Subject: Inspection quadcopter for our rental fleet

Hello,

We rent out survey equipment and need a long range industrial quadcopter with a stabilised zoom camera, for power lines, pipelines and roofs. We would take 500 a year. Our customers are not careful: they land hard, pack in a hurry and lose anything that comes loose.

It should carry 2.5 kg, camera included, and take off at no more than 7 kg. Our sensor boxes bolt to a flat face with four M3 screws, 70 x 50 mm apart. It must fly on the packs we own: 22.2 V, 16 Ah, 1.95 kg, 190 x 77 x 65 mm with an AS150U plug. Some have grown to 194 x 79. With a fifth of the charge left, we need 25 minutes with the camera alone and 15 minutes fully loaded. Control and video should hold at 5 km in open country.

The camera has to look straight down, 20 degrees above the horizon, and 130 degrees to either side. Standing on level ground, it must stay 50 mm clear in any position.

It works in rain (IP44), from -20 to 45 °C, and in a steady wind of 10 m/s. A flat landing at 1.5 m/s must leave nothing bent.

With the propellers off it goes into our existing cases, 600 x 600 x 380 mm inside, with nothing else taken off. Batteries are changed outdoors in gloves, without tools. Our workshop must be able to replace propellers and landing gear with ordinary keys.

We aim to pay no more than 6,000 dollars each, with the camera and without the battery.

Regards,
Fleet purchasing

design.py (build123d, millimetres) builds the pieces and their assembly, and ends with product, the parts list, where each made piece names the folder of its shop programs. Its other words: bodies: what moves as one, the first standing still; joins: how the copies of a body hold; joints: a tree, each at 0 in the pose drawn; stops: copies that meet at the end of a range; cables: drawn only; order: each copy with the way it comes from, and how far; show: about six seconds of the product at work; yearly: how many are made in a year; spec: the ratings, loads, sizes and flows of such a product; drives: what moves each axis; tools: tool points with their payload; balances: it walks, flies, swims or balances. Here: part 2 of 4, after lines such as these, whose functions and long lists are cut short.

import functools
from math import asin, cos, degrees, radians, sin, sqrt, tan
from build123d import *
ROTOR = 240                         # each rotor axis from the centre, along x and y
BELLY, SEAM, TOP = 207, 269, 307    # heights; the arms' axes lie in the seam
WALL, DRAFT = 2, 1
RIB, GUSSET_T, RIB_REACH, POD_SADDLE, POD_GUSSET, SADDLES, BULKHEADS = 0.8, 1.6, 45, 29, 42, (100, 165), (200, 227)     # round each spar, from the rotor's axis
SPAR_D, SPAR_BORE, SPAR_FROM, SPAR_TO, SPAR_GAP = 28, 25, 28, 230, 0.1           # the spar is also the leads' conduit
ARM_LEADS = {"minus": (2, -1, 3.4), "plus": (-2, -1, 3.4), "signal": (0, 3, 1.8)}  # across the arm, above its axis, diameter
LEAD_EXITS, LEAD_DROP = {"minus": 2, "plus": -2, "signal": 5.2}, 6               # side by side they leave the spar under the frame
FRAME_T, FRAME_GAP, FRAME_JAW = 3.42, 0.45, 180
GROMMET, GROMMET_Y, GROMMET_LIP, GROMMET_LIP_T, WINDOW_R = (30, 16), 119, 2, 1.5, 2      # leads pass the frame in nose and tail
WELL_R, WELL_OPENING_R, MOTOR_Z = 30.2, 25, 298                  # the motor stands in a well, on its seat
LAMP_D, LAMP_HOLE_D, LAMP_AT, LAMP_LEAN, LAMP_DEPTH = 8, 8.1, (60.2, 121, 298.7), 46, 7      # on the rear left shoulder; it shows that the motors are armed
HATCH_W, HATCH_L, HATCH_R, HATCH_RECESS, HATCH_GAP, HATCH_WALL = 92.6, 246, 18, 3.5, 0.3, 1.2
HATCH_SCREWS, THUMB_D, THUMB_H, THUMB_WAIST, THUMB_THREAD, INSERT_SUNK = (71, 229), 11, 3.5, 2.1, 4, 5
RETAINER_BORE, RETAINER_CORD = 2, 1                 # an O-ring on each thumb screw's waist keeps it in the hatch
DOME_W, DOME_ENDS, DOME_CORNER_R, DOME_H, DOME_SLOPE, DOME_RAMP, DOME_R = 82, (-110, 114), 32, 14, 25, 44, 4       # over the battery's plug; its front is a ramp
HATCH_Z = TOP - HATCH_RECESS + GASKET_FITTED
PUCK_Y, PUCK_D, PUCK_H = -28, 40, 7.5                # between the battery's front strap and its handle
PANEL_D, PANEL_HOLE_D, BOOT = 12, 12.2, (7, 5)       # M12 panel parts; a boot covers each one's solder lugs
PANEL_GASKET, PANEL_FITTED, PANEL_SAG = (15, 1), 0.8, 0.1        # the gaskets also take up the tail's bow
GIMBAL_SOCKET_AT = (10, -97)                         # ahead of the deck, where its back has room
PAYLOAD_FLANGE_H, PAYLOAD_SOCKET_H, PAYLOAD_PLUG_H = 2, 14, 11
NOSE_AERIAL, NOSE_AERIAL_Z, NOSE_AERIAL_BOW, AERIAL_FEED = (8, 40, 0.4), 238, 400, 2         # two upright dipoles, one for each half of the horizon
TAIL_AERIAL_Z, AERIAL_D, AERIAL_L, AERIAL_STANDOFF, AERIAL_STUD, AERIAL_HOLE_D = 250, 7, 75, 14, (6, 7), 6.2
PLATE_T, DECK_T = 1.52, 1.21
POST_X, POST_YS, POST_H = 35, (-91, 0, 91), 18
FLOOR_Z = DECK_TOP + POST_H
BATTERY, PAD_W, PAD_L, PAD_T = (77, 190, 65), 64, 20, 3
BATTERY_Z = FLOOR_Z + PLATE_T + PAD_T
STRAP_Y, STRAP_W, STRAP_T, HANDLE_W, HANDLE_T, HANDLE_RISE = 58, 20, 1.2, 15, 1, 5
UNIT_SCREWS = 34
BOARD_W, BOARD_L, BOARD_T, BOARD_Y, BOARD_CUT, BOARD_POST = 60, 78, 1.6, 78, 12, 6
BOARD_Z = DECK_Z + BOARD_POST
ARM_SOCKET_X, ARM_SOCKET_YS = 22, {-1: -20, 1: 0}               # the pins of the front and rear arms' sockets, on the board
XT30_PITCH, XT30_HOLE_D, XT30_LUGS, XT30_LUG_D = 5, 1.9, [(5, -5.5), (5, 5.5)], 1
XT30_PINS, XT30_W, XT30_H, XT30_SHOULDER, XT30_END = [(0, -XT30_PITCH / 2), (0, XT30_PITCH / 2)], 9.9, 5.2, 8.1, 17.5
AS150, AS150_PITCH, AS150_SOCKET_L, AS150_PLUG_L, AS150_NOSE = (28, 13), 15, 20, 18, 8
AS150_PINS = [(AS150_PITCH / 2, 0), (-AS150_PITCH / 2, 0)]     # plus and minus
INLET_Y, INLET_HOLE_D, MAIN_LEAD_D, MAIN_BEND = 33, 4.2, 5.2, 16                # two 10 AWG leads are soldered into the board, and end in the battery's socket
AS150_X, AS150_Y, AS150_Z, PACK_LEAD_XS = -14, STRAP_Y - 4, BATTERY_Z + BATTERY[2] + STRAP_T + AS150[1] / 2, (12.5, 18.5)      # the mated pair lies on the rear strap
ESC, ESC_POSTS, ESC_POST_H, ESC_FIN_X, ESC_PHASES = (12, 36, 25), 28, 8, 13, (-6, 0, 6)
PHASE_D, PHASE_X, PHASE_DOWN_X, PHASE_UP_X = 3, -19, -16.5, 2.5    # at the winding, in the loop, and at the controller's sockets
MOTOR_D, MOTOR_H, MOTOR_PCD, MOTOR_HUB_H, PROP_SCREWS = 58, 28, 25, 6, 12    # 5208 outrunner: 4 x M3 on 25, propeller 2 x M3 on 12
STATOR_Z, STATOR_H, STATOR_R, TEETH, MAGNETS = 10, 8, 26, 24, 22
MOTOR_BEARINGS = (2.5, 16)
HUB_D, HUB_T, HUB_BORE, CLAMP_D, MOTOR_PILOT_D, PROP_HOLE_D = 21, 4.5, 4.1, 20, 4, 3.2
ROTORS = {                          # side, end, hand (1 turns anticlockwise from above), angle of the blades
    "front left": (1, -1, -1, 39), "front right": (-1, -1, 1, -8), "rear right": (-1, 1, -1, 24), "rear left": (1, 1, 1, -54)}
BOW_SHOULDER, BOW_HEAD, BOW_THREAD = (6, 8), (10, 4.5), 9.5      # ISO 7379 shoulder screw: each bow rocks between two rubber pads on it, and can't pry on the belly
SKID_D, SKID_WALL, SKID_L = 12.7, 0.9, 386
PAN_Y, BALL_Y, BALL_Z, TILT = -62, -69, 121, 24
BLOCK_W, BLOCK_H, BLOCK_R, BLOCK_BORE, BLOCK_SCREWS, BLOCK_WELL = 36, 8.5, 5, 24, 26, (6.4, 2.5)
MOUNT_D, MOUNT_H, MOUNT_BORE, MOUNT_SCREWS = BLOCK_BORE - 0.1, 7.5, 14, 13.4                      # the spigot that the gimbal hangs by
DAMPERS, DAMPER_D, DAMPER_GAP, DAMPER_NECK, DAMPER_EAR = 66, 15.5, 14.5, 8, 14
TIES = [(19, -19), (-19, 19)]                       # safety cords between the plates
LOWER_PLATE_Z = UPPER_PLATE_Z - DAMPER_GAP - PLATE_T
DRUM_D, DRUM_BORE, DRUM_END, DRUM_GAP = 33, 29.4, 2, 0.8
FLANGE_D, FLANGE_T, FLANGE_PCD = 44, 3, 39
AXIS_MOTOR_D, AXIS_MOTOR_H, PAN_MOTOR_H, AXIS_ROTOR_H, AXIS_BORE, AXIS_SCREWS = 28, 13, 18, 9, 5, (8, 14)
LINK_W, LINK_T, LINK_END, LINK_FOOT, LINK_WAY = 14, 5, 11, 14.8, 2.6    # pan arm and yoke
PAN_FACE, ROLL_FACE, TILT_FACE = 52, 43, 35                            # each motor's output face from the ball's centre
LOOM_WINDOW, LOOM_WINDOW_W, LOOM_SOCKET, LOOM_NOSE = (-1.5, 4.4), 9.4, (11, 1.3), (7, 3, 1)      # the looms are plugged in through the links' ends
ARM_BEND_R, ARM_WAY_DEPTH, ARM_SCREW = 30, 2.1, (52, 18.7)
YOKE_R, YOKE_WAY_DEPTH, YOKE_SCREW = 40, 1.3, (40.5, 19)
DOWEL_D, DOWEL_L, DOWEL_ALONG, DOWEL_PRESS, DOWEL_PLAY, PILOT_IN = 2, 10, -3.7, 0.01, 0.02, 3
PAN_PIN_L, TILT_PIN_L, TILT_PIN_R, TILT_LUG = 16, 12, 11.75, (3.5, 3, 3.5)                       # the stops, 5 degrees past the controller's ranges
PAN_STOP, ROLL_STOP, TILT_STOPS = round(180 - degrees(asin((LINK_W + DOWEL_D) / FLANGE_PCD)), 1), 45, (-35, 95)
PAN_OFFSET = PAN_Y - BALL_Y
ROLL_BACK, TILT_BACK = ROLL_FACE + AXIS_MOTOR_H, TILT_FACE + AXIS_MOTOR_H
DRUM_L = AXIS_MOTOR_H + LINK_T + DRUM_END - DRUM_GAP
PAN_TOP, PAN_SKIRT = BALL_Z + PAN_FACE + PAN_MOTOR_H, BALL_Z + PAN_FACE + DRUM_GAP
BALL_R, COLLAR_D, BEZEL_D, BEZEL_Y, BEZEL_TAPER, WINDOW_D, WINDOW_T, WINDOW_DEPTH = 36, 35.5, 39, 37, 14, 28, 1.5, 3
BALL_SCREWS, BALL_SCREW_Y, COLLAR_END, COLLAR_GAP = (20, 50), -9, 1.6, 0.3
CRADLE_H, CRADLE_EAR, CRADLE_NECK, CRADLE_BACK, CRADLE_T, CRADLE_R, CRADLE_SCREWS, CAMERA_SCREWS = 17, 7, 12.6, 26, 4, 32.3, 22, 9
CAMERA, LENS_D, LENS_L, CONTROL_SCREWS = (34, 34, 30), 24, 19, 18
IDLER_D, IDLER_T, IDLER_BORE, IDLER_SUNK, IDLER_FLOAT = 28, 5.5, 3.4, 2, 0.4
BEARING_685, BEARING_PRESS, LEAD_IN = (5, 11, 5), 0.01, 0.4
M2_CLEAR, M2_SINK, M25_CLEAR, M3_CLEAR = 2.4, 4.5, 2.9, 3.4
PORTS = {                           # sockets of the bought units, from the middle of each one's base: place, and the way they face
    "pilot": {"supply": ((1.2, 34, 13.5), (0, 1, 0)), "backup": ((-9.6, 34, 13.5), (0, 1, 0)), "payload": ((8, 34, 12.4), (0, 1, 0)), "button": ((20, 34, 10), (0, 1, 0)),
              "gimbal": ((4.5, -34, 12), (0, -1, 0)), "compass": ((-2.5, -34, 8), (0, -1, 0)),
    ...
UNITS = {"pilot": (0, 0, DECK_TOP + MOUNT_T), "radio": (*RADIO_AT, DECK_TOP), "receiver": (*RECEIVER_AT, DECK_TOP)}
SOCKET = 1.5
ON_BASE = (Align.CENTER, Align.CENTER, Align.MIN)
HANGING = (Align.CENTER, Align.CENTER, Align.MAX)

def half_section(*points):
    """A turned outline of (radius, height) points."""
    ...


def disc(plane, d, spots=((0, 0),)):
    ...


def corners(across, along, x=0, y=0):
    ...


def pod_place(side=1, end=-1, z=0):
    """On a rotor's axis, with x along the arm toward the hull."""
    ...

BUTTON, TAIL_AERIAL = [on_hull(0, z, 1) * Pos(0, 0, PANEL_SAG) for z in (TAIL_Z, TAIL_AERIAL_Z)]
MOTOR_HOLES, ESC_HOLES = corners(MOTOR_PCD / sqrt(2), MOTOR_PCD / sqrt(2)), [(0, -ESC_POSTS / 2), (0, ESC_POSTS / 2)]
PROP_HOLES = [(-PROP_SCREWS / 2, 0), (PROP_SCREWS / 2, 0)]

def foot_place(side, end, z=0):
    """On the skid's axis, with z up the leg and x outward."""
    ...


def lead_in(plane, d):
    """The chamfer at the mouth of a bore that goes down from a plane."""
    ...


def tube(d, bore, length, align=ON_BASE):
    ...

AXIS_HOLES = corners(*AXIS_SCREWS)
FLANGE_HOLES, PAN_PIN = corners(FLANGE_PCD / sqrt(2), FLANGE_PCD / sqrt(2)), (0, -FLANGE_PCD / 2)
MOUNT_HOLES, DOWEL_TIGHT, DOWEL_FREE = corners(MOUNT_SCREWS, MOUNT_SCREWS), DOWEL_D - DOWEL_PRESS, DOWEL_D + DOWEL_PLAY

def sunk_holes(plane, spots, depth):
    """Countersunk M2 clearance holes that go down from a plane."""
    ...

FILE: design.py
def make_gimbal_block():
    """Stays on the belly. The whole gimbal, on its dampers, plugs into its bore and is held by two screws from the sides."""
    screws = corners(BLOCK_SCREWS, BLOCK_SCREWS)
    with BuildPart() as block:
        with BuildSketch():
            RectangleRounded(BLOCK_W, BLOCK_W, BLOCK_R)
            Circle(BLOCK_BORE / 2, mode=Mode.SUBTRACT)
            with Locations(screws):
                Circle(M3_CLEAR / 2, mode=Mode.SUBTRACT)
        extrude(amount=BLOCK_H)
        chamfer(block.edges().filter_by(GeomType.CIRCLE).group_by(SortBy.RADIUS)[-1], LEAD_IN)
        extrude(disc(Plane.XY, BLOCK_WELL[0], screws), BLOCK_WELL[1], mode=Mode.SUBTRACT)
        extrude(disc(Plane.YZ, M3_CLEAR, [(0, BLOCK_H / 2)]), BLOCK_W / 2, both=True, mode=Mode.SUBTRACT)
    return block.part


def make_gimbal_spigot():
    """On the upper damper plate.."""
    r, bore = MOUNT_D / 2, MOUNT_BORE / 2
    with BuildPart() as spigot:
        revolve(half_section((bore, 0), (r, 0), (r, MOUNT_H - 0.5), (r - 0.5, MOUNT_H), (bore, MOUNT_H)), Axis.Z)
        extrude(disc(Plane.XY, 2, MOUNT_HOLES), MOUNT_H, mode=Mode.SUBTRACT)                          # tapped M2
        extrude(disc(Plane.YZ, 3, [(0, BLOCK_H / 2)]), r + 1, both=True, mode=Mode.SUBTRACT)          # tapped M3
    return spigot.part


def damper_plate(hub_d, bore, screw_d, screws):
    """A cross with an ear for each damper."""
    with BuildPart() as plate:
        with BuildSketch() as outline:
            Circle(hub_d / 2)
            for angle in (45, -45):
                SlotCenterToCenter(DAMPERS * sqrt(2), DAMPER_EAR, rotation=angle)
            fillet(outline.vertices().filter_by(lambda v: Vector(v).length < hub_d / 2 + 0.1 and min(abs(v.X), abs(v.Y)) > 1), 10)
            for d, spots in ((bore, [(0, 0)]), (screw_d, screws), (DAMPER_NECK, corners(DAMPERS, DAMPERS)), (1.6, TIES)):
                with Locations(spots):
                    Circle(d / 2, mode=Mode.SUBTRACT)
        extrude(amount=PLATE_T)
    return plate.part


def make_upper_damper_plate():
    blank, holes = damper_plate(BLOCK_W + 4, MOUNT_BORE, M2_CLEAR, MOUNT_HOLES), sunk_holes(-Plane.XY, MOUNT_HOLES, PLATE_T)
    with BuildPart() as plate:
        add(blank)
        add(holes, mode=Mode.SUBTRACT)
    return plate.part


def make_lower_damper_plate():
    return damper_plate(FLANGE_D, DRUM_D + 0.3, M2_CLEAR, [*FLANGE_HOLES, PAN_PIN])


PAN_LID, PAN_HOLE_D = 2.5, 10
FLANGE_Z, SKIRT_Z = LOWER_PLATE_Z + PLATE_T - PAN_TOP, PAN_SKIRT - PAN_TOP       # from the face that the motor is screwed to


def make_pan_housing():
    r, bore, flange = DRUM_D / 2, DRUM_BORE / 2, FLANGE_D / 2
    holes = sunk_holes(Plane.XY.offset(PAN_LID), AXIS_HOLES, PAN_LID)
    with BuildPart() as housing:
        revolve(half_section((PAN_HOLE_D / 2, 0), (bore, 0), (bore, SKIRT_Z + 0.4), (bore + 0.4, SKIRT_Z), (r - 0.5, SKIRT_Z), (r, SKIRT_Z + 0.5), (r, FLANGE_Z),
                             (flange, FLANGE_Z), (flange, FLANGE_Z + FLANGE_T), (r, FLANGE_Z + FLANGE_T), (r, PAN_LID - 1), (r - 1, PAN_LID), (PAN_HOLE_D / 2, PAN_LID)), Axis.Z)
        add(holes, mode=Mode.SUBTRACT)
        extrude(disc(Plane.XY.offset(FLANGE_Z), 2, FLANGE_HOLES), FLANGE_T, mode=Mode.SUBTRACT)      # tapped M2
        extrude(disc(Plane.XY.offset(FLANGE_Z), DOWEL_TIGHT, [PAN_PIN]), FLANGE_T, mode=Mode.SUBTRACT)      # the pin that stops the pan arm
    return housing.part


DRUM_EDGE_R, DRUM_SLOT = 2, LINK_W + 0.4


def make_drum_cover():
    """Covers the roll motor, the tilt motor and the idler; the link leaves through its slot, toward +y."""
    r, bore, rim = DRUM_D / 2, DRUM_BORE / 2, DRUM_END - DRUM_L
    holes = sunk_holes(Plane.XY.offset(DRUM_END), AXIS_HOLES, DRUM_END)
    with BuildPart() as cover:
        revolve(half_section((0, 0), (bore, 0), (bore, rim + 0.4), (bore + 0.4, rim), (r - 0.4, rim), (r, rim + 0.4), (r, DRUM_END), (0, DRUM_END)), Axis.Z)
        fillet(cover.edges().group_by(Axis.Z)[-1], DRUM_EDGE_R)
        Box(DRUM_SLOT, r + 1, DRUM_L, align=(Align.CENTER, Align.MIN, Align.MAX), mode=Mode.SUBTRACT)
        add(holes, mode=Mode.SUBTRACT)
    return cover.part


WAY_MOUTH = (-1.5, 9)               # the cable way opens toward each motor over this length, from its axis
LINK_ROOT_R, WAY_R, YOKE_WAY_R = 2.1, 1.25, 13
ARM_MID_Y, ARM_MID_Z = ROLL_BACK + LINK_T / 2, PAN_FACE - LINK_T / 2
YOKE_WAY = [(0, ROLL_FACE - LINK_T / 2), (18, ROLL_FACE - LINK_T / 2), (36, 29.5), (TILT_BACK + LINK_T / 2, 15), (TILT_BACK + LINK_T / 2, 0)]
ARM_DOWELS, YOKE_DOWEL = [(PAN_OFFSET + DOWEL_ALONG, ARM_MID_Z), (ARM_MID_Y, DOWEL_ALONG)], (YOKE_WAY[-1][0], DOWEL_ALONG)
ROLL_NOSE_Y, ROLL_NOSE_Z = 39.5, LINK_W / 2 * (1 + sin(radians(ROLL_STOP))) / cos(radians(ROLL_STOP))


def arm_outline():
    """The pan arm from the side, about the ball's centre: x runs aft and y up."""
    back, under, front, toe = ROLL_BACK + LINK_T, PAN_FACE - LINK_T, PAN_OFFSET - LINK_END, ROLL_FACE + DRUM_GAP
    with BuildSketch() as outline:
        with BuildLine():
            FilletPolyline((front, PAN_FACE), (back, PAN_FACE), (back, -LINK_END), radius=ARM_BEND_R)
            Line((back, -LINK_END), (ROLL_BACK, -LINK_END))
            FilletPolyline((ROLL_BACK, -LINK_END), (ROLL_BACK, under), (front, under), radius=ARM_BEND_R - LINK_T)
            Line((front, under), (front, PAN_FACE))
        make_face()
        Polygon((toe + 3, LINK_FOOT), (ARM_MID_Y, LINK_FOOT), (ARM_MID_Y - 1, LINK_FOOT + 11), (ROLL_NOSE_Y, ROLL_NOSE_Z + 3), (ROLL_NOSE_Y, ROLL_NOSE_Z), (toe, ROLL_NOSE_Z),
                align=None)                                            # this foot closes the drum's slot, and its nose stops the yoke
        fillet(outline.vertices().sort_by_distance((toe, ROLL_NOSE_Z))[0], LINK_ROOT_R)
        fillet(outline.vertices().sort_by_distance((ROLL_BACK, LINK_FOOT))[0], LINK_ROOT_R)
        fillet(outline.vertices().sort_by_distance((ROLL_BACK, LINK_FOOT + 10))[0], 3)
    return outline.sketch


def arm_way():
    with BuildSketch() as way:
        with BuildLine():
            FilletPolyline((PAN_OFFSET, ARM_MID_Z), (ARM_MID_Y, ARM_MID_Z), (ARM_MID_Y, 0), radius=ARM_BEND_R - LINK_T / 2)
            offset(amount=LINK_WAY / 2)
        make_face()
        with Locations((PAN_OFFSET + WAY_MOUTH[0], ARM_MID_Z - LINK_WAY / 2)):
            RectangleRounded(WAY_MOUTH[1] - WAY_MOUTH[0], 2 * LINK_T, WAY_R, align=Align.MIN)
        with Locations((ARM_MID_Y + LINK_WAY / 2, WAY_MOUTH[0])):
            RectangleRounded(2 * LINK_T, WAY_MOUTH[1] - WAY_MOUTH[0], WAY_R, align=(Align.MAX, Align.MIN))
    return way.sketch


def loom_windows(*spots):
    """Across a link's end, for the loom's plug; each spot is on a motor's axis, in the middle of the link."""
    with BuildSketch() as windows:
        with Locations([(x, y + LOOM_WINDOW[0]) for x, y in spots]):
            Rectangle(2 * LINK_T, LOOM_WINDOW[1] - LOOM_WINDOW[0], align=(Align.CENTER, Align.MIN))
    return windows.sketch


ARM_WINDOWS, YOKE_WINDOWS = [(ARM_MID_Y, 0)], [(side * YOKE_WAY[-1][0], 0) for side in (-1, 1)]


def arm_half(tapped):
    """One side of the pan arm; its mating face, with half of the cable way, lies at z = 0."""
    half, across, along = LINK_W / 2, AXIS_SCREWS[0] / 2, AXIS_SCREWS[1] / 2
    holes = sunk_holes(Plane((PAN_OFFSET, PAN_FACE - LINK_T, across), x_dir=(1, 0, 0), z_dir=(0, -1, 0)), [(-along, 0), (along, 0)], LINK_T)
    if not tapped:
        holes += sunk_holes(Plane.XY.offset(half), [ARM_SCREW], half)
    with BuildPart() as arm:
        extrude(arm_outline(), half, dir=(0, 0, 1))
        extrude(arm_way(), ARM_WAY_DEPTH, dir=(0, 0, 1), mode=Mode.SUBTRACT)
        extrude(loom_windows(*ARM_WINDOWS), LOOM_WINDOW_W / 2, dir=(0, 0, 1), mode=Mode.SUBTRACT)
        add(holes, mode=Mode.SUBTRACT)
        extrude(disc(Plane.YZ.offset(ROLL_BACK), M2_CLEAR, [(-along, across), (along, across)]), LINK_T, mode=Mode.SUBTRACT)
        extrude(disc(Plane.XY, DOWEL_TIGHT if tapped else DOWEL_FREE, ARM_DOWELS), half, mode=Mode.SUBTRACT)
        if tapped:
            extrude(disc(Plane.XY, 2, [ARM_SCREW]), half, mode=Mode.SUBTRACT)      # tapped M2
    return arm.part


def make_pan_arm_left():
    return arm_half(False)


def make_pan_arm_right():
    other = arm_half(True)
    with BuildPart() as arm:
        mirror(other, Plane.XY)
    return arm.part


def yoke_outline():
    """The yoke from above, about the ball's centre."""
    inner, toe, outer = ROLL_FACE - LINK_T, TILT_FACE + DRUM_GAP, TILT_BACK + LINK_T
    flat, heel = (sqrt(YOKE_R ** 2 - inner ** 2), inner), (toe, sqrt(YOKE_R ** 2 - toe ** 2))
    with BuildSketch() as outline:
        with BuildLine():
            Polyline((0, ROLL_FACE), (0, inner), flat)
            RadiusArc(flat, heel, YOKE_R)
            Line(heel, (toe, LINK_FOOT))                               # this foot closes the drum's slot
            FilletPolyline((toe, LINK_FOOT), (TILT_BACK, LINK_FOOT), (TILT_BACK, -LINK_END), radius=LINK_ROOT_R)
            Line((TILT_BACK, -LINK_END), (outer, -LINK_END))
            FilletPolyline((outer, -LINK_END), (outer, 16.5), (38, 31.5), (19, ROLL_FACE), (0, ROLL_FACE), radius=16)
        make_face()
        mirror(about=Plane.YZ)
    return outline.sketch


def yoke_way():
    with BuildSketch() as way:
        with BuildLine():
            FilletPolyline(*YOKE_WAY, radius=YOKE_WAY_R)
            offset(amount=LINK_WAY / 2)
        make_face()
        with Locations((YOKE_WAY[-1][0] + LINK_WAY / 2, WAY_MOUTH[0])):
            RectangleRounded(2 * LINK_T, WAY_MOUTH[1] - WAY_MOUTH[0], WAY_R, align=(Align.MAX, Align.MIN))
        mirror(about=Plane.YZ)
        with Locations((0, YOKE_WAY[0][1] - LINK_WAY / 2)):
            RectangleRounded(10, 2 * LINK_T, WAY_R, align=(Align.CENTER, Align.MIN))
    return way.sketch


def make_yoke_half():
    """Two alike, face to face, make the yoke and close its cable way."""
    half, across, along = LINK_W / 2, AXIS_SCREWS[0] / 2, AXIS_SCREWS[1] / 2
    holes = sunk_holes(Plane((0, ROLL_FACE - LINK_T, across), x_dir=(1, 0, 0), z_dir=(0, -1, 0)), [(-along, 0), (along, 0)], LINK_T)
    holes += sunk_holes(Plane.XY.offset(half), [YOKE_SCREW], half)
    with BuildPart() as yoke:
        extrude(yoke_outline(), half, dir=(0, 0, 1))
        extrude(yoke_way(), YOKE_WAY_DEPTH, dir=(0, 0, 1), mode=Mode.SUBTRACT)
        extrude(loom_windows(*YOKE_WINDOWS), LOOM_WINDOW_W / 2, dir=(0, 0, 1), mode=Mode.SUBTRACT)
        add(holes, mode=Mode.SUBTRACT)
        extrude(disc(Plane.YZ, M2_CLEAR, [(-along, across), (along, across)]), TILT_BACK + LINK_T, both=True, mode=Mode.SUBTRACT)
        extrude(disc(Plane.XY, 2, [(-YOKE_SCREW[0], YOKE_SCREW[1])]), half, mode=Mode.SUBTRACT)      # tapped M2
        for side, d in ((1, DOWEL_TIGHT), (-1, DOWEL_FREE)):
            extrude(disc(Plane.XY, d, [(side * YOKE_DOWEL[0], YOKE_DOWEL[1])]), half, mode=Mode.SUBTRACT)
    return yoke.part


IDLER_NECK_D, IDLER_FLARE, IDLER_EDGE, IDLER_PIN_D, IDLER_FACE = 6.6, 0.6, 0.8, BEARING_685[0] - 0.01, TILT_FACE - IDLER_SUNK
IDLER_SHOULDER, IDLER_TIP = IDLER_FLOAT - IDLER_SUNK, -IDLER_SUNK - BEARING_685[2]
TILT_PINS = [(TILT_PIN_R * cos(a), -TILT_PIN_R * sin(a)) for a in (radians(TILT_STOPS[0]) - asin((TILT_LUG[1] + DOWEL_D / 2) / TILT_PIN_R),
                                                                    radians(TILT_STOPS[1]) + asin(DOWEL_D / 2 / TILT_PIN_R))]


def make_idler_pin():
    """Stands in the place of a motor in the right drum, and its steel flange balances that motor. It slides in its bearing, so the yoke's width loads neither,
    and the ball goes between the ears with play. The camera's leads run through it, from the socket in its face.."""
    neck, pin, bore, flange, top, under = IDLER_NECK_D / 2, IDLER_PIN_D / 2, IDLER_BORE / 2, IDLER_D / 2, AXIS_MOTOR_H, AXIS_MOTOR_H - IDLER_T
    well, floor = LOOM_SOCKET[0] / 2, top - LOOM_SOCKET[1]
    with BuildPart() as idler:
        revolve(half_section((bore, IDLER_TIP), (pin - 0.3, IDLER_TIP), (pin, IDLER_TIP + 0.3), (pin, IDLER_SHOULDER), (neck, IDLER_SHOULDER), (neck, under), (flange, under),
                             (flange, top - IDLER_EDGE), (flange - IDLER_EDGE, top), (well, top), (well, floor), (bore + IDLER_FLARE, floor), (bore, floor - IDLER_FLARE)), Axis.Z)
        extrude(disc(Plane.XY.offset(top), 2, AXIS_HOLES), -IDLER_T, mode=Mode.SUBTRACT)               # tapped M2
        extrude(disc(Plane.XY.offset(top), DOWEL_TIGHT, TILT_PINS), -IDLER_T, mode=Mode.SUBTRACT)      # the pins that stop the ball's lug
    return idler.part


def cradle_side(face):
    inner, neck, back = face - CRADLE_EAR, CRADLE_NECK, CRADLE_BACK - CRADLE_T
    low, high = (sqrt(CRADLE_R ** 2 - neck ** 2), neck), (sqrt(CRADLE_R ** 2 - CRADLE_BACK ** 2), CRADLE_BACK)
    with BuildSketch() as outline:
        with BuildLine():
            Polyline(high, (0, CRADLE_BACK), (0, back))
            FilletPolyline((0, back), (CAMERA[0] / 2 + 1.5, back), (inner - 4, neck + 2), (inner, neck - 3), (inner, -LINK_END), radius=3.3)
            Polyline((inner, -LINK_END), (face, -LINK_END), (face, neck), low)
            RadiusArc(low, high, -CRADLE_R)
        make_face()
        fillet(outline.vertices().sort_by_distance(low)[0], 3.3)
    return outline.sketch


def cradle_outline():
    """The motor's ear reaches through the ball's end wall; the idler's stays behind it."""
    motor, idler = cradle_side(TILT_FACE), cradle_side(IDLER_FACE)
    with BuildSketch() as outline:
        add(idler)
        mirror(about=Plane.YZ, mode=Mode.REPLACE)
        add(motor)
    return outline.sketch


CRADLE_HOLES, CAMERA_HOLES = [(-CRADLE_SCREWS / 2, 0), (CRADLE_SCREWS / 2, 0)], [(0, -CAMERA_SCREWS / 2), (0, CAMERA_SCREWS / 2)]
TILT_HOLES, DRIVER_HOLE_D, CRADLE_BORE, CRADLE_SEAT, PILOT_HOLE_D = corners(*AXIS_SCREWS[::-1]), 3.2, 9, BEARING_685[1] - BEARING_PRESS, AXIS_BORE - DOWEL_PRESS


def aft(y):
    """A plane across the ball's axis that faces aft."""
    return Plane((0, y, 0), x_dir=(1, 0, 0), z_dir=(0, 1, 0))


def make_cradle():
    """Carries the camera between the tilt motor and the idler bearing.."""
    idler = Plane.YZ.offset(-IDLER_FACE)
    holes = [*sunk_holes(aft(CRADLE_BACK), CAMERA_HOLES, CRADLE_T), lead_in(-idler, CRADLE_SEAT)]
    with BuildPart() as cradle:
        extrude(cradle_outline(), CRADLE_H / 2, both=True)
        add(holes, mode=Mode.SUBTRACT)
        extrude(disc(aft(CRADLE_BACK), 2, CRADLE_HOLES), -CRADLE_T, mode=Mode.SUBTRACT)               # tapped M2
        extrude(disc(Plane.YZ.offset(TILT_FACE), M2_CLEAR, TILT_HOLES), -CRADLE_EAR, mode=Mode.SUBTRACT)
        extrude(disc(Plane.YZ.offset(TILT_FACE), PILOT_HOLE_D), -CRADLE_EAR, mode=Mode.SUBTRACT)      # a pin centres the motor by its bore
        extrude(disc(idler, DRIVER_HOLE_D, TILT_HOLES), CRADLE_EAR, mode=Mode.SUBTRACT)               # a driver reaches the motor's screws through these
        extrude(disc(idler, CRADLE_BORE), CRADLE_EAR, mode=Mode.SUBTRACT)
        extrude(disc(idler, CRADLE_SEAT), BEARING_685[2], mode=Mode.SUBTRACT)                         # seat for a bearing 685
    return cradle.part


BALL_HOLES, BALL_LAP, BALL_LIP, BALL_GAP, BALL_BOSS_D, BALL_PILOT_D, SCREW_WELL_D, SCREW_WELL_WALL = corners(*BALL_SCREWS), 1.5, 1, 0.1, 5, 1.85, 4.6, 1.3


def ball_body(wall, way, end_wall=0):
    """The front (-1) or rear (1) half of the ball with its collars; with walls, the room inside it."""
    r = BALL_R - wall
    with BuildPart() as half:
        Sphere(r, rotation=(90, 0, 0))
        Cylinder(COLLAR_D / 2 - wall, 2 * BALL_R + 2, rotation=(0, 90, 0))
        if way < 0:
            extrude(disc(aft(wall - BEZEL_Y), BEZEL_D - 1.6 * wall), 15, taper=-BEZEL_TAPER)
            fillet(half.edges().group_by(Axis.Y)[0], max(2.5 - wall, 0.5))
        split(bisect_by=aft(0), keep=Keep.TOP if way > 0 else Keep.BOTTOM)
        for side in (-1, 1):
            split(bisect_by=Plane((side * (TILT_FACE - end_wall), 0, 0), z_dir=(-side, -way * tan(radians(DRAFT)), 0)))
    return half.part


def ball_lap(r):
    """The lap between the halves runs from collar to collar."""
    with BuildSketch(aft(0)) as lap:
        Circle(r)
        Rectangle(2 * BALL_R, COLLAR_D - 2 * WALL, mode=Mode.SUBTRACT)
    return lap.sketch


def collar_openings(way):
    """End walls close both collars, round the cradle's ear and round the idler's neck. Sealant beds them on the cradle, and closes the seam;
    the ball breathes past the idler's neck.."""
    with BuildSketch(aft(0)) as notch:
        with Locations((TILT_FACE, 0)):
            Rectangle(4 * COLLAR_END, CRADLE_H + 2 * COLLAR_GAP)
    return [extrude(notch.sketch, way * ((CRADLE_NECK if way > 0 else LINK_END) + COLLAR_GAP / 2), taper=0.6, mode=Mode.PRIVATE),
            extrude(disc(Plane.YZ.offset(-TILT_FACE), IDLER_NECK_D + 2 * COLLAR_GAP), 2 * COLLAR_END, both=True, mode=Mode.PRIVATE)]

def make_ball_front():
    outside, inside, seat = ball_body(0, -1), ball_body(WALL, -1, COLLAR_END), WINDOW_DEPTH + WINDOW_T - BEZEL_Y
    openings = collar_openings(-1)
    with BuildPart() as room:
        add(inside)
        extrude(room.faces().filter_by(Plane.XZ).sort_by(Axis.Y)[-1], 2 * BALL_LAP)
        extrude(disc(aft(seat + 1.5), WINDOW_D + 3.4), -8, taper=-DRAFT, mode=Mode.SUBTRACT)
        extrude(disc(aft(BALL_SCREW_Y), BALL_BOSS_D, BALL_HOLES), -20, taper=-DRAFT, mode=Mode.SUBTRACT)
    with BuildPart() as front:
        add(outside)
        extrude(ball_lap(BALL_R - BALL_LIP - BALL_GAP / 2), BALL_LAP)                                  # locates the rear half
        add([room.part, *openings], mode=Mode.SUBTRACT)
        extrude(disc(aft(seat), WINDOW_D + 0.3), -8, taper=-3, mode=Mode.SUBTRACT)
        extrude(disc(aft(seat), LENS_D + 1), 1.5, mode=Mode.SUBTRACT)
        extrude(disc(aft(BALL_SCREW_Y), BALL_PILOT_D, BALL_HOLES), -9.5, taper=0.6, mode=Mode.SUBTRACT)
    return front.part


def make_ball_rear():
    outside, inside, openings = ball_body(0, 1), ball_body(WALL, 1, COLLAR_END), collar_openings(1)
    wells = ((BALL_SCREW_Y, BALL_HOLES), (CRADLE_BACK, CRADLE_HOLES))                                 # screw wells
    with BuildPart() as rear:
        add(outside)
        add([inside, *openings], mode=Mode.SUBTRACT)
        extrude(ball_lap(BALL_R - BALL_LIP + BALL_GAP / 2), BALL_LAP + BALL_GAP, mode=Mode.SUBTRACT)
        with Locations((0.5 - TILT_FACE, 0, TILT_PIN_R)):                                             # the tilt stop's lug, inside the right drum
            Box(TILT_LUG[0] + 0.5, *TILT_LUG[1:], align=(Align.MAX, Align.MIN, Align.CENTER))
        with BuildPart():
            for y, spots in wells:
                extrude(disc(aft(y), SCREW_WELL_D + 2 * SCREW_WELL_WALL, spots), BALL_R - y, taper=-0.6)
            Sphere(BALL_R - WALL / 2, mode=Mode.INTERSECT)
        for y, spots in wells:
            extrude(disc(aft(y + WALL), SCREW_WELL_D, spots), BALL_R - y, taper=-0.6, mode=Mode.SUBTRACT)
            extrude(disc(aft(y), M2_CLEAR, spots), WALL, mode=Mode.SUBTRACT)
    return rear.part


# ================================================================ bought: rotor motor, from its mounting face
def turned(*points):
    with BuildPart() as piece:
        revolve(half_section(*points), Axis.Z)
    return piece.part


def plain_disc(d, t):
    return turned((0, 0), (d / 2, 0), (d / 2, t), (0, t))


def wound_core(bore, r, z, h, teeth, yoke, tooth):
    with BuildSketch(Plane.XY.offset(z)) as sheet:
        Circle(yoke)
        with PolarLocations(r / 2 - 0.3, teeth):
            Rectangle(r - 0.6, tooth)
        with PolarLocations(r - 0.6, teeth):
            Rectangle(1, 4.6 * r / teeth)
        Circle(bore, mode=Mode.SUBTRACT)
    return sheet.sketch, h


def winding(inner, outer, z, h, teeth, tooth, turn):
    """A coil on each tooth, joined underneath by the ring of the star point."""
    with BuildPart() as coils:
        with BuildSketch(Plane.YZ.offset(inner), mode=Mode.PRIVATE) as loop:
            with Locations((0, z + h / 2)):
                RectangleRounded(tooth + 2 * turn, h + 2 * turn, turn)
                Rectangle(tooth, h, mode=Mode.SUBTRACT)
        coil = extrude(loop.sketch, outer - inner, mode=Mode.PRIVATE)
        with PolarLocations(0, teeth):
            add(coil)
        revolve(half_section((inner + 0.5, z - turn - 0.3), (outer - 0.5, z - turn - 0.3), (outer - 0.5, z - turn / 2), (inner + 0.5, z - turn / 2)), Axis.Z)
    return coils.part


def make_motor_base():
    bore, (low, high) = BEARING_685[1] / 2, MOTOR_BEARINGS
    with BuildPart() as base:
        with BuildSketch():
            Circle(11)
            for angle in (45, -45):
                SlotCenterToCenter(MOTOR_PCD, 8, rotation=angle)
        extrude(amount=5)
        Cylinder(9.5, STATOR_Z, align=ON_BASE)
        Cylinder(8, high + 5, align=ON_BASE)
        revolve(half_section((0, 0), (bore, 0), (bore, low + 5), (4.7, low + 5), (4.7, high), (bore, high), (bore, high + 5), (0, high + 5)), Axis.Z, mode=Mode.SUBTRACT)
        extrude(disc(Plane.XY, 3, MOTOR_HOLES), 5, mode=Mode.SUBTRACT)
    return base.part


def make_motor_stator():
    with BuildPart() as stator:
        extrude(*wound_core(8, STATOR_R, STATOR_Z, STATOR_H, TEETH, 16.5, 1.8))
    return stator.part


def make_motor_magnets():
    inner, outer = STATOR_R + 0.5, MOTOR_D / 2 - 1
    with BuildPart() as magnets:
        revolve(half_section((inner, STATOR_Z - 0.5), (outer, STATOR_Z - 0.5), (outer, STATOR_Z + STATOR_H + 1.5), (inner, STATOR_Z + STATOR_H + 1.5)), Axis.Z)
        with PolarLocations(outer, MAGNETS):
            Box(5, 1.2, STATOR_Z + STATOR_H + 0.5, align=ON_BASE, mode=Mode.SUBTRACT)
    return magnets.part


def make_motor_cap():
    r, rim = MOTOR_D / 2, MOTOR_H - 4
    with BuildPart() as cap:
        revolve(half_section((9, rim), (12, rim), (13, rim + 1.5), (r - 3, rim + 1.5), (r - 3, rim), (r, rim), (r, MOTOR_H - 1), (r - 1, MOTOR_H), (9, MOTOR_H)), Axis.Z)
        with PolarLocations(19, 8):                                    # cooling holes
            Cylinder(5.5, MOTOR_H, align=ON_BASE, mode=Mode.SUBTRACT)
    return cap.part


def make_motor_hub():
    foot, top = MOTOR_BEARINGS[1] + BEARING_685[2], MOTOR_H + MOTOR_HUB_H
    with BuildPart() as hub:
        revolve(half_section((2.5, foot), (3.4, foot), (3.4, foot + 1), (9, foot + 2), (9, MOTOR_H), (HUB_D / 2 + 0.5, MOTOR_H), (HUB_D / 2 + 0.5, top), (2.5, top)), Axis.Z)
        extrude(disc(Plane.XY.offset(top), 3, PROP_HOLES), -8, mode=Mode.SUBTRACT)
    return hub.part


def make_motor_shaft():
    groove, top = MOTOR_BEARINGS[0], MOTOR_H + MOTOR_HUB_H
    return turned((0, 0.6), (2.5, 0.6), (2.5, groove - 0.75), (2, groove - 0.75), (2, groove), (2.5, groove), (2.5, top), (2, top), (2, top + 5), (1.6, top + 5.4), (0, top + 5.4))


def make_circlip():
    with BuildPart() as clip:
        with BuildSketch():
            Circle(4.5)
            Circle(2, mode=Mode.SUBTRACT)
            Rectangle(5, 3.4, align=(Align.MIN, Align.CENTER), mode=Mode.SUBTRACT)
        extrude(amount=0.7)
    return clip.part


# ================================================================ bought: gimbal motor, from its output face
AXIS_CORE_Z, AXIS_CORE_H, AXIS_PLATE, AXIS_BEARINGS, AXIS_ENCODER_Z = 4.8, 3, 3.4, (3.8, 8.6), 6.85


def make_axis_rotor():
    r, bore = AXIS_MOTOR_D / 2, AXIS_BORE / 2
    with BuildPart() as rotor:
        revolve(half_section((bore, 0), (r - 0.5, 0), (r, 0.5), (r, AXIS_ROTOR_H), (r - 2, AXIS_ROTOR_H), (r - 2, AXIS_PLATE), (4, AXIS_PLATE), (4, AXIS_BEARINGS[0]),
                             (3.5, AXIS_BEARINGS[0]), (3.5, AXIS_MOTOR_H - 1.6), (bore, AXIS_MOTOR_H - 1.6)), Axis.Z)
        extrude(disc(Plane.XY, 2, AXIS_HOLES), AXIS_PLATE, mode=Mode.SUBTRACT)
    return rotor.part


def axis_stator(h):
    """The longer one, for pan, also holds the gimbal's input board and its socket, which is drawn with its flat plug."""
    r, base = AXIS_MOTOR_D / 2, AXIS_ROTOR_H + 0.4
    with BuildPart() as stator:
        revolve(half_section((5.5, AXIS_BEARINGS[0]), (6.2, AXIS_BEARINGS[0]), (6.2, base), (r, base), (r, h - 1.4), (r - 1.4, h), (5.5, h)), Axis.Z)
        extrude(*wound_core(5.5, r - 2.3, AXIS_CORE_Z, AXIS_CORE_H, 12, 6.8, 1.5))
        extrude(disc(Plane.XY.offset(h), 2, AXIS_HOLES), -3.6 - (h > AXIS_MOTOR_H), mode=Mode.SUBTRACT)
        if h > AXIS_MOTOR_H:
            extrude(disc(Plane.XY.offset(h), 11), -1.5)
            extrude(disc(Plane.XY.offset(h), PAN_HOLE_D - 0.4), PAN_LID + 2)
    return stator.part


def axis_inside():
    """Winding, ball bearing 7 x 11 x 2.5, and the ring board with encoder and driver."""
    return winding(7, 10.4, AXIS_CORE_Z, AXIS_CORE_H, 12, 1.5, 0.9), tube(11, 7.02, 2.5), tube(11, 7.02, 1.2)


def loom_nose(z, play=0):
    with BuildSketch(Plane.XY.offset(z)) as nose:
        with Locations((0, sum(LOOM_WINDOW) / 2)):
            Rectangle(LOOM_NOSE[0] + play, LOOM_NOSE[1] + play)
        chamfer(nose.vertices().group_by(Axis.Y)[-1], 0.6)
    return nose.sketch


def make_loom_socket():
    """A keyed ten-pole receptacle on a round board. It lies flush in a motor's back or in the idler, so that a link slides over it; from its face."""
    d, t = LOOM_SOCKET
    with BuildPart() as socket:
        Cylinder(d / 2 - 0.05, t, align=HANGING)
        extrude(loom_nose(0), -LOOM_NOSE[2], mode=Mode.SUBTRACT)
    return socket.part


def make_loom_plug():
    """The loom enters its side. It waits in the link's window, drawn back by its nose's length, and is then pushed home; the drum cover keeps it there."""
    near, far = LOOM_WINDOW
    with BuildPart() as plug:
        with Locations((0, (near + far) / 2)):
            Box(LOOM_WINDOW_W - 0.4, far - near - 0.4, LINK_T - 0.2, align=ON_BASE)
        extrude(loom_nose(0, 0.03), -LOOM_NOSE[2])
    return plug.part


# ================================================================ bought: units
def cased_unit(name, size, screwed):
    with BuildPart() as unit:
        with BuildSketch():
            RectangleRounded(size[0], size[1], 2)
        extrude(amount=size[2])
        chamfer(unit.edges().group_by(Axis.Z)[-1], 0.6)
        for at, way in PORTS[name].values():
            with Locations(Plane(at, x_dir=(0, 0, 1), z_dir=way)):
                Box(3.6, 5.4, 2 * SOCKET)
        if screwed:
            extrude(disc(Plane.XY, 3, [(0, -UNIT_SCREWS / 2), (0, UNIT_SCREWS / 2)]), 6, mode=Mode.SUBTRACT)
        if name == "radio":                                            # cooling fins
            with Locations((0, 0, size[2])), GridLocations(4, 0, 7, 1):
                Box(2, size[1] - 6, 2.5, align=HANGING, mode=Mode.SUBTRACT)
    return unit.part


def make_speed_controller():
    """Potted in a finned case, which stands on edge in the pod's draught and leaves the motor's screws free. Supply and signal leads are potted in;
    three booted bullet sockets face the pod's opening. From the middle of its top."""
    thick, long, high = ESC
    with BuildPart() as esc:
        Box(*ESC, align=HANGING)
        with GridLocations(0, 2.5, 1, 5):
            Box(ESC_FIN_X, 1, high, align=(Align.MAX, Align.CENTER, Align.MAX))
            Box(ESC_FIN_X, 1, high - 10, align=(Align.MIN, Align.CENTER, Align.MAX))
        extrude(disc(Plane.XY.offset(-high), 5, [(PHASE_UP_X, y) for y in ESC_PHASES]), -1)
        extrude(disc(Plane.XY, M3_CLEAR, ESC_HOLES), -high, mode=Mode.SUBTRACT)
    return esc.part


def make_battery():
    with BuildPart() as battery:
        Box(*BATTERY, align=ON_BASE)
        fillet(battery.edges(), 5)
    return battery.part


def make_strap():
    """Hook-and-loop webbing round battery and floor, from the floor's underside."""
    high = BATTERY_Z + BATTERY[2] - FLOOR_Z
    with BuildPart() as strap:
        with BuildSketch(Plane.XZ):
            with BuildSketch(mode=Mode.PRIVATE) as load:
                Rectangle(BATTERY[0], high, align=(Align.CENTER, Align.MIN))
                fillet(load.vertices().group_by(Axis.Y)[-1], 5)
            offset(load.sketch, STRAP_T)
            add(load.sketch, mode=Mode.SUBTRACT)
        extrude(amount=STRAP_W / 2, both=True)
    return strap.part


def make_battery_handle():
    """A webbing loop, stuck round the battery's middle, and slack on top for two fingers."""
    x, high = BATTERY[0] / 2, BATTERY[2]
    side = [(x, 0), (x, high), (x - 10, high), (x - 24, high + HANDLE_RISE)]
    with BuildPart() as handle:
        with BuildSketch(Plane.XZ):
            with BuildSketch(mode=Mode.PRIVATE) as load:
                Polygon(*side, *[(-u, v) for u, v in side[::-1]], align=None)
                fillet(load.vertices(), 5)
            offset(load.sketch, HANDLE_T)
            add(load.sketch, mode=Mode.SUBTRACT)
        extrude(amount=HANDLE_W / 2, both=True)
    return handle.part


def as150(h, plug):
    """AS150U connector on leads: the cut corners key it. The plug's nose goes into the socket, and grips there; from the face where they meet."""
    with BuildSketch() as shroud:
        Rectangle(*AS150)
        chamfer(shroud.vertices().group_by(Axis.X)[-1], 2.5)
    with BuildSketch() as nose:
        offset(shroud.sketch, -1.18 if plug else -1.2, kind=Kind.INTERSECTION)
    with BuildPart() as half:
        extrude(shroud.sketch, h if plug else -h)
        extrude(nose.sketch, -AS150_NOSE, mode=Mode.ADD if plug else Mode.SUBTRACT)
    return half.part


def xt30(plug):
    """XT30 connector, lying on the board from its pins outward. The plug goes over the socket's keyed nose, and grips there."""
    def section(x, inset):
        with BuildSketch(Plane((x, 0, XT30_H / 2), x_dir=(0, 1, 0), z_dir=(1, 0, 0))) as sketch:
            Rectangle(XT30_W - 2 * inset, XT30_H - 2 * inset)
            chamfer(sketch.vertices().group_by(Axis.X)[-1], 1.5 - 0.6 * inset)
        return sketch.sketch
    with BuildPart() as half:
        if plug:
            extrude(section(XT30_SHOULDER, 0), XT30_END - XT30_SHOULDER)
            extrude(section(XT30_SHOULDER, 0.57), 6, mode=Mode.SUBTRACT)
        else:
            extrude(section(XT30_SHOULDER, 0), -4)
            extrude(section(XT30_SHOULDER, 0.55), 6)
            extrude(disc(Plane.XY.offset(XT30_H / 2), XT30_HOLE_D - 0.2, XT30_PINS), -XT30_H)
            with Locations([(-1, y, XT30_H / 2) for _, y in XT30_PINS]):
                Box(6, 2, 1.6, align=(Align.MIN, Align.CENTER, Align.CENTER))
            with Locations((XT30_LUGS[0][0], 0)):
                Box(1.6, 12.2, 1.5, align=ON_BASE)
            extrude(disc(Plane.XY, XT30_LUG_D - 0.2, XT30_LUGS), -BOARD_T)
    return half.part


def make_puck():
    with BuildPart() as puck:
        Cylinder(PUCK_D / 2, PUCK_H, align=HANGING)
        fillet(puck.edges().group_by(Axis.Z)[0], 2)
    return puck.part


def make_nose_aerial():
    """A flexible dipole, bowed as it lies on the wall; from the middle of its sticky side."""
    width, length, thick = NOSE_AERIAL
    with BuildPart() as aerial:
        with BuildSketch(Plane.YZ):
            with Locations((0, -NOSE_AERIAL_BOW)):
                Circle(NOSE_AERIAL_BOW)
                Circle(NOSE_AERIAL_BOW - thick, mode=Mode.SUBTRACT)
            Rectangle(length, width, mode=Mode.INTERSECT)
        extrude(amount=width / 2, both=True)
        with Locations((0, 0, -thick / 2)):
            Box(3, 4, AERIAL_FEED - thick / 2, align=HANGING)
    return aerial.part


def make_tail_aerial():
    """A sleeve dipole on an elbow, which is set upright; from the panel's outer face."""
    (stud, length), upright = AERIAL_STUD, Plane(TAIL_AERIAL).to_local_coords(TAIL_AERIAL.position + Vector(0, 0, 1))
    with BuildPart() as aerial:
        Cylinder(stud / 2, length, align=HANGING)
        Cylinder(AERIAL_D / 2 + 1.5, 2, align=ON_BASE)
        Cylinder(AERIAL_D / 2 - 0.5, AERIAL_STANDOFF, align=ON_BASE)
        with BuildPart(), Locations(Plane(Vector(0, 0, AERIAL_STANDOFF) - upright * AERIAL_D, z_dir=upright)):
            rod = Cylinder(AERIAL_D / 2, AERIAL_L + AERIAL_D, align=ON_BASE)
            fillet(rod.edges().filter_by(GeomType.CIRCLE), 2)
    return aerial.part


def booted(r, depth):
    """The back of a panel part: its body, and the boot over its solder lugs."""
    return [(r, 0), (r, -depth), (r - 1, -depth), (min(r - 1.5, BOOT[0] / 2), -depth - BOOT[1]), (0, -depth - BOOT[1])]


def push_button(d, proud, depth):
    r = d / 2
    return turned((0, proud), (r - 1.5, proud), (r - 1, proud - 0.5), (r - 1, proud / 2), (r + 0.5, proud / 2), (r + 1.5, 0), *booted(r, depth))


def make_status_lamp():
    r = LAMP_D / 2
    return turned((0, 3), (r - 1.5, 3), (r - 1, 2.5), (r - 1, 1.5), (r + 0.5, 1.5), (r + 1.2, 0), (r, 0), (r, -LAMP_DEPTH), (0, -LAMP_DEPTH))


def make_payload_socket():
    """From the panel's outer face, which looks up."""
    r = PANEL_D / 2
    return turned((4, PAYLOAD_FLANGE_H), (r + 1.5, PAYLOAD_FLANGE_H), (r + 1.5, 0), *booted(r, PAYLOAD_SOCKET_H), (0, -4), (4, -4))


def make_gimbal_plug():
    return turned((0, -5.5), (3.6, -5.5), (4.02, -5), (4.02, 0), (6.5, 0), (6.5, 7), (4, PAYLOAD_PLUG_H), (0, PAYLOAD_PLUG_H))


def make_thumb_screw():
    """Knurled; its waist lets it lift clear of its insert while it stays in the hatch."""
    r, waist, thread = THUMB_D / 2, THUMB_WAIST / 2, -HATCH_WALL - INSERT_SUNK
    return turned((0, THUMB_H), (r - 0.5, THUMB_H), (r, THUMB_H - 0.5), (r, 0.8), (3.5, 0.8), (3.5, 0), (waist, 0), (waist, thread), (1.5, thread),
                  (1.5, thread - THUMB_THREAD + 0.3), (1.2, thread - THUMB_THREAD), (0, thread - THUMB_THREAD))


def make_screw_retainer():
    with BuildPart() as ring:
        Torus((RETAINER_BORE + RETAINER_CORD) / 2, RETAINER_CORD / 2)
    return ring.part


def panel_nut(d, flats, height):
    with BuildPart() as nut:
        with BuildSketch():
            RegularPolygon(flats / 2, 6, major_radius=False)
            Circle(d / 2, mode=Mode.SUBTRACT)
        extrude(amount=height)
    return nut.part


CAMERA_Y = CRADLE_BACK - CRADLE_T - CAMERA[1] / 2
CONTROL_HOLES = [(0, CAMERA_Y + s * CONTROL_SCREWS / 2) for s in (-1, 1)]


def make_camera():
    """About the ball's centre."""
    with BuildPart() as camera:
        with Locations((0, CAMERA_Y)):
            Box(*CAMERA)
        chamfer(camera.edges().filter_by(Axis.Y), 2)
        extrude(disc(aft(CAMERA_Y - CAMERA[1] / 2), LENS_D), -LENS_L)
        extrude(disc(aft(CAMERA_Y - CAMERA[1] / 2 - LENS_L), LENS_D - 5), 2, taper=40, mode=Mode.SUBTRACT)
        with Locations((-CAMERA[0] / 2, 0, 0), (CAMERA[0] / 2, 0, 8)):
            Box(2 * SOCKET, 7, 3.6)
        extrude(disc(aft(CRADLE_BACK - CRADLE_T), 2, CAMERA_HOLES), -5, mode=Mode.SUBTRACT)
        extrude(disc(Plane.XY.offset(CAMERA[2] / 2), 2, CONTROL_HOLES), -6.5, mode=Mode.SUBTRACT)
    return camera.part


def make_control_board():
    """Gimbal controller with its gyroscope, on two spacers of its own."""
    with BuildPart() as board:
        extrude(disc(Plane.XY, 4.4, CONTROL_HOLES), 1.5)
        with Locations((0, CAMERA_Y, 1.5)):
            Box(26, 26, 1, align=ON_BASE)
            with Locations((0, 0, 1)):
                Box(7, 7, 1, align=ON_BASE)
        with Locations((11, 0, 2.5), (-11, 0, 2.5)):
            Box(4, 7, 2.4, align=ON_BASE)
        extrude(disc(Plane.XY, 2.2, CONTROL_HOLES), 2.5, mode=Mode.SUBTRACT)
    return board.part


# ================================================================ bought: small parts
def make_damper():
    """From the middle of its ball."""
    half, neck = DAMPER_GAP / 2, DAMPER_NECK / 2
    with BuildPart() as damper:
        with BuildSketch(Plane.XZ):
            with BuildLine():
                TangentArc((DAMPER_D / 2, 0), (neck + 1, half), tangent=(0, 1))
                Polyline((neck + 1, half), (neck, half), (neck, half + PLATE_T), (neck + 1.6, half + PLATE_T), (neck + 1, half + PLATE_T + 1.4),
                         (2.4, half + PLATE_T + 1.4), (2.4, half - 1))
                TangentArc((DAMPER_D / 2 - 2, 0), (2.4, half - 1), tangent=(0, 1))
                mirror(about=Plane.XZ)
            make_face()
        revolve(axis=Axis.Z)
    return damper.part


def make_wire_grommet():
    """Shuts the dry hull off from the pod, in the arm's mouth and the spar's end. It is slit to each hole, so that it goes over leads that have their plugs;
    the slits are not drawn"""
    flange, stem = SPAR_D / 2, SPAR_BORE / 2 + 0.4
    with BuildPart() as grommet:
        revolve(half_section((0, -2.5), (flange, -2.5), (flange, 0), (stem, 0), (stem, 2), (stem - 1, 3), (stem - 2.5, 3), (stem - 2.5, 0), (0, 0)), Axis.Z)
        for x, y, d in ARM_LEADS.values():
            extrude(disc(Plane.XY, d, [(x, y)]), -2.5, mode=Mode.SUBTRACT)
    return grommet.part


def make_lead_grommet():
    """Keeps leads off the arm frame's edges, and grips the battery's. A hollow bushing, slit to each hole; from the frame's underside."""
    (w, l), lip, t = GROMMET, GROMMET_LIP, GROMMET_LIP_T
    with BuildPart() as grommet:
        for z, height, grown, mode in ((-t, t, lip, Mode.ADD), (0, FRAME_T, 0, Mode.ADD), (FRAME_T, t, lip, Mode.ADD), (-t, FRAME_T + t, -t, Mode.SUBTRACT)):
            with BuildSketch(Plane.XY.offset(z)):
                RectangleRounded(w + 2 * grown, l + 2 * grown, WINDOW_R + grown)
            extrude(amount=height, mode=mode)
        extrude(disc(Plane.XY.offset(FRAME_T), MAIN_LEAD_D, AS150_PINS), t, mode=Mode.SUBTRACT)
    return grommet.part


def make_bow_screw():
    """From the shoulder's end, which seats on the insert."""
    (d, shoulder), (head, high) = BOW_SHOULDER, BOW_HEAD
    with BuildPart() as piece:
        revolve(half_section((0, -BOW_THREAD), (2, -BOW_THREAD), (2.5, 0.5 - BOW_THREAD), (2.5, 0), (d / 2, 0), (d / 2, shoulder), (head / 2, shoulder),
                             (head / 2, shoulder + high - 0.5), (head / 2 - 0.5, shoulder + high), (0, shoulder + high)), Axis.Z)
        with BuildSketch(Plane.XY.offset(shoulder + high)):
            RegularPolygon(1.5, 6, major_radius=False)
        extrude(amount=-2.5, mode=Mode.SUBTRACT)
    return piece.part


def dowel(d, length):
    r, edge = d / 2, d / 10
    return turned((0, 0), (r - edge, 0), (r, edge), (r, length - edge), (r - edge, length), (0, length))


def make_skid_plug():
    r, stem = SKID_D / 2, SKID_D / 2 - SKID_WALL + 0.25
    return turned((0, 2), (r - 1.2, 2), (r, 0.8), (r, 0), (stem, 0), (stem, -9), (stem - 1, -10), (3, -10), (3, -1), (0, -1))


def make_post():
    with BuildPart() as post:
        with BuildSketch():
            RegularPolygon(2.75, 6, major_radius=False)
        extrude(amount=POST_H)
        Cylinder(1.5, 6, align=HANGING)
        extrude(disc(Plane.XY.offset(POST_H), 3), -8, mode=Mode.SUBTRACT)
    return post.part


HEADS = {("ISO4762", 2): (3.8, 2, 1.5), ("ISO4762", 3): (5.5, 3, 2.5), ("ISO7380", 2.5): (4.7, 1.4, 1.5),
         ("ISO7380", 3): (5.7, 1.65, 2), ("ISO10642", 2): (4.48, 1.24, 1.3), ("TAPPING", 2.2): (4.2, 1.8, 1.3)}       # head diameter, height, key


@functools.cache
def screw(name):
    kind, size = name.split()
    d, length = map(float, size.lstrip("M").split("x"))
    across, high, key = HEADS[kind, d]
    r, head = d / 2, across / 2
    crown = {"ISO4762": [(r, 0), (head, 0), (head, 0.9 * high), (head - 0.1 * high, high), (0, high)], "ISO10642": [(r, -high), (head, 0), (0, 0)]}.get(
        kind, [(r, 0), (head, 0), (head, 0.2 * high), (0.8 * head, 0.65 * high), (0.5 * head, high), (0, high)])
    with BuildPart() as piece:
        revolve(half_section((0, -length), (0.8 * r, -length), (r, 0.2 * r - length), *crown), Axis.Z)
        with BuildSketch(Plane.XY.offset(crown[-1][1])):
            RegularPolygon(key / 2, 6, major_radius=False)
        extrude(amount=-0.55 * high, mode=Mode.SUBTRACT)
    return piece.part


# Steel screws in metal threads are set with removable threadlocker; the two that hold the gimbal have a nylon patch.
SCREWS = {"Foot screw": "ISO7380 M2.5x10", "Motor screw": "ISO4762 M3x8", "Propeller screw": "ISO7380 M3x12",
          "Controller screw": "ISO7380 M3x30", "Deck screw": "ISO7380 M3x6", "Floor screw": "ISO7380 M3x6", "Mount screw": "ISO4762 M3x10", "Spigot screw": "ISO10642 M2x6",
          "Block screw": "ISO7380 M3x10", "Flange screw": "ISO4762 M2x4", "Housing screw": "ISO10642 M2x6", "Link screw": "ISO10642 M2x8",
          "Drum screw": "ISO10642 M2x10", "Cross screw": "ISO10642 M2x12", "Cradle screw": "ISO4762 M2x10", "Camera screw": "ISO10642 M2x8",
          "Control screw": "ISO4762 M2x8", "Back screw": "ISO4762 M2x5", "Ball screw": "TAPPING 2.2x9.5"}


# ================================================================ places
DOWN = Rot(180, 0, 0)
PODS = [pod_place(side, end, MOTOR_Z) for side, end, _, _ in ROTORS.values()]
SPINS = [Location((side * ROTOR, end * ROTOR, MOTOR_Z), (0, 0, angle)) for side, end, _, angle in ROTORS.values()]
HANDS = [hand for _, _, hand, _ in ROTORS.values()]
FEET = [foot_place(side, end) for side in (1, -1) for end in (-1, 1)]
OUTWARD = Location(Plane((0, 0, 0), x_dir=(0, 0, 1), z_dir=(1, 0, 0)))
CENTRE = Pos(0, BALL_Y, BALL_Z)
BALL = CENTRE * Rot(TILT, 0, 0)
PAN = Pos(0, PAN_Y, BALL_Z + PAN_FACE)
ROLL = CENTRE * Location(Plane((0, ROLL_FACE, 0), x_dir=(-1, 0, 0), z_dir=(0, 1, 0)))              # y up, as the arm leaves
ROLL_OUT = ROLL * Rot(0, 0, 90)
DRUMS = [Location(Plane((side * TILT_FACE, 0, 0), x_dir=(0, 0, -side), z_dir=(side, 0, 0))) for side in (1, -1)]      # y aft, as the yoke leaves
TILT_IN, IDLER, TILT_OUT = CENTRE * DRUMS[0], CENTRE * DRUMS[1], BALL * DRUMS[0]
ARM = CENTRE * Location(Plane.YZ)
YOKES = [CENTRE, CENTRE * Rot(0, 180, 0)]
ESC_Z, DOME_Z = -ESC_POST_H, HATCH_Z + DOME_H
COVER_SEAT = AXIS_MOTOR_H + LINK_T
SPARS = [pod_place(side, end, SEAM) * Location(Plane.YZ.offset(SPAR_FROM)) for side, end, _, _ in ROTORS.values()]
FLOOR, FRAME_Z = Pos(0, 0, FLOOR_Z), SEAM - FRAME_T / 2
GIMBAL_SOCKET, MATED = Pos(*GIMBAL_SOCKET_AT, BELLY - PANEL_FITTED) * DOWN, Pos(AS150_X, AS150_Y, AS150_Z) * Rot(90, 0, 0)
LOOM_ENDS = [place * Pos(0, 0, AXIS_MOTOR_H) for place in (ROLL, TILT_IN, IDLER)]


def at(place, spots, z=0, turn=Location()):
    return [place * Pos(x, y, z) * turn for x, y in spots]


def on(z, spots, turn=Location()):
    return at(Location(), spots, z, turn)


def fasten(name, places):
    return [place * screw(SCREWS[name]) for place in places]


# ================================================================ cables
def cable(d, colour, *marks, radius=None):
    """A cable along straight runs, with a round bend at each corner. A mark is a point on the frame, or (body, point)."""
    bodies, points = zip(*[(m[0], Vector(m[1])) if isinstance(m, tuple) and isinstance(m[0], str) else ("frame", Vector(m)) for m in marks])
    ways = [(b - a).normalized() for a, b in zip(points, points[1:])]
    through = [(bodies[0], points[0], ways[0])]
    for k in range(1, len(ways)):
        before, after = ways[k - 1], ways[k]
        cut = (radius[k - 1] if radius else 3.3 * d) * tan(radians(before.get_angle(after)) / 2)
        if cut > 0.01:
            through.append((bodies[k], points[k] - before * cut, before))
        through.append((bodies[k], points[k] + after * cut, after))
    through.append((bodies[-1], points[-1], ways[-1]))
    kept = [t for t, later in zip(through, through[1:] + [None]) if not later or (later[1] - t[1]).length > 0.3]
    return {"d": d, "finish": colour + " rubber", "through": [[body, [round(c, 2) for c in p], [round(c, 3) for c in way]] for body, p, way in kept]}


def port(unit, name):
    place, way = PORTS[unit][name]
    return Vector(UNITS[unit]) + Vector(place) + Vector(way) * SOCKET


def moved(point, **to):
    return Vector(to.get("x", point.X), to.get("y", point.Y), to.get("z", point.Z))


def arm_cables(side, end):
    def arm(s, across, z):
        point = (pod_place() * Pos(s, across, z)).position
        return Vector(side * point.X, -end * point.Y, z)
    def to_the_flank(name, lane):                                      # down the spar, out under the frame, and along the battery inside the knees
        (across, above, _), last, low = ARM_LEADS[name], LEAD_EXITS[name], SEAM - LEAD_DROP
        return (arm(ESC[0] / 2, across, SEAM + above), arm(POD_GUSSET, across, SEAM + above), arm(SADDLES[0], last, SEAM + above), arm(SADDLES[1], last, low),
                arm(SPAR_TO + 15 + 1.2 * last, last, low), (side * lane, end * BATTERY[1] / 2, board + 25))
    board, sockets, out = BOARD_Z + BOARD_T + XT30_H / 2, MOTOR_Z + ESC_Z - ESC[2] - 1, []
    for name, across, lane, drop in (("plus", -1, 51, 54.8), ("minus", 1, 46.6, 51)):
        y = BOARD_Y + ARM_SOCKET_YS[end] + across * end * XT30_PITCH / 2
        out.append(cable(ARM_LEADS[name][2], "red" if across * end * side < 0 else "black", *to_the_flank(name, lane),
                         (side * drop, y, board + 25), (side * drop, y, board), (side * (ARM_SOCKET_X + XT30_END), y, board), radius=[3.1 * ARM_LEADS[name][2]] * 7))
    plug, lane = port("pilot", (side, end)), 43
    out.append(cable(ARM_LEADS["signal"][2], "white", *to_the_flank("signal", lane), (side * lane, end * 30, board + 25), moved(plug, x=side * lane), plug))
    for colour, y in zip(("red", "yellow", "black"), ESC_PHASES):      # down through a window of the seat, and up into the controller
        loop = sockets - (PHASE_UP_X - PHASE_DOWN_X) / 2
        marks = (PHASE_X, y, MOTOR_Z + STATOR_Z - 1.4), (PHASE_DOWN_X, y, loop), (PHASE_UP_X, y, loop), (PHASE_UP_X, y, sockets)
        out.append(cable(PHASE_D, colour, *[(pod_place(side, end) * Pos(mark)).position for mark in marks], radius=[3.1 * PHASE_D] * 2))
    return out


def battery_cables():
    """The board's leads rise through the frame and the pack's loop over its top, so both halves of the connector lift clear of the hatch, and are mated in the hands."""
    rear, leave, out = BATTERY[1] / 2, AS150_Z - 2 * MAIN_BEND, []
    for k, (colour, (x, _), pack) in enumerate(zip(("red", "black"), AS150_PINS, PACK_LEAD_XS)):
        pin, inlet, socket, plug = AS150_X + x, BOARD_Y + INLET_Y, AS150_Y + AS150_SOCKET_L, AS150_Y - AS150_PLUG_L
        lane, turn = AS150_X + AS150_PITCH / 2 + 2 * MAIN_BEND + 5.6 * k, plug - MAIN_BEND - 1 - 5.6 * k
        out += [cable(MAIN_LEAD_D, colour, (x, inlet, BOARD_Z + BOARD_T), (x, inlet, BOARD_Z + 16), (x, GROMMET_Y, SEAM - 11), (x, GROMMET_Y, SEAM + 10), (pin, rear + 9, AS150_Z),
                      (pin, socket, AS150_Z), radius=[MAIN_BEND] * 4),
                cable(MAIN_LEAD_D, colour, (pack, rear, leave), (pack, rear + MAIN_BEND, leave), (pack, rear + MAIN_BEND, AS150_Z), (pack, rear - 8, AS150_Z), (lane, AS150_Y, AS150_Z),
                      (lane, turn, AS150_Z), (pin, turn, AS150_Z), (pin, plug, AS150_Z), radius=[MAIN_BEND] * 4 + [MAIN_BEND + 5.6 * k] * 2)]
    return out
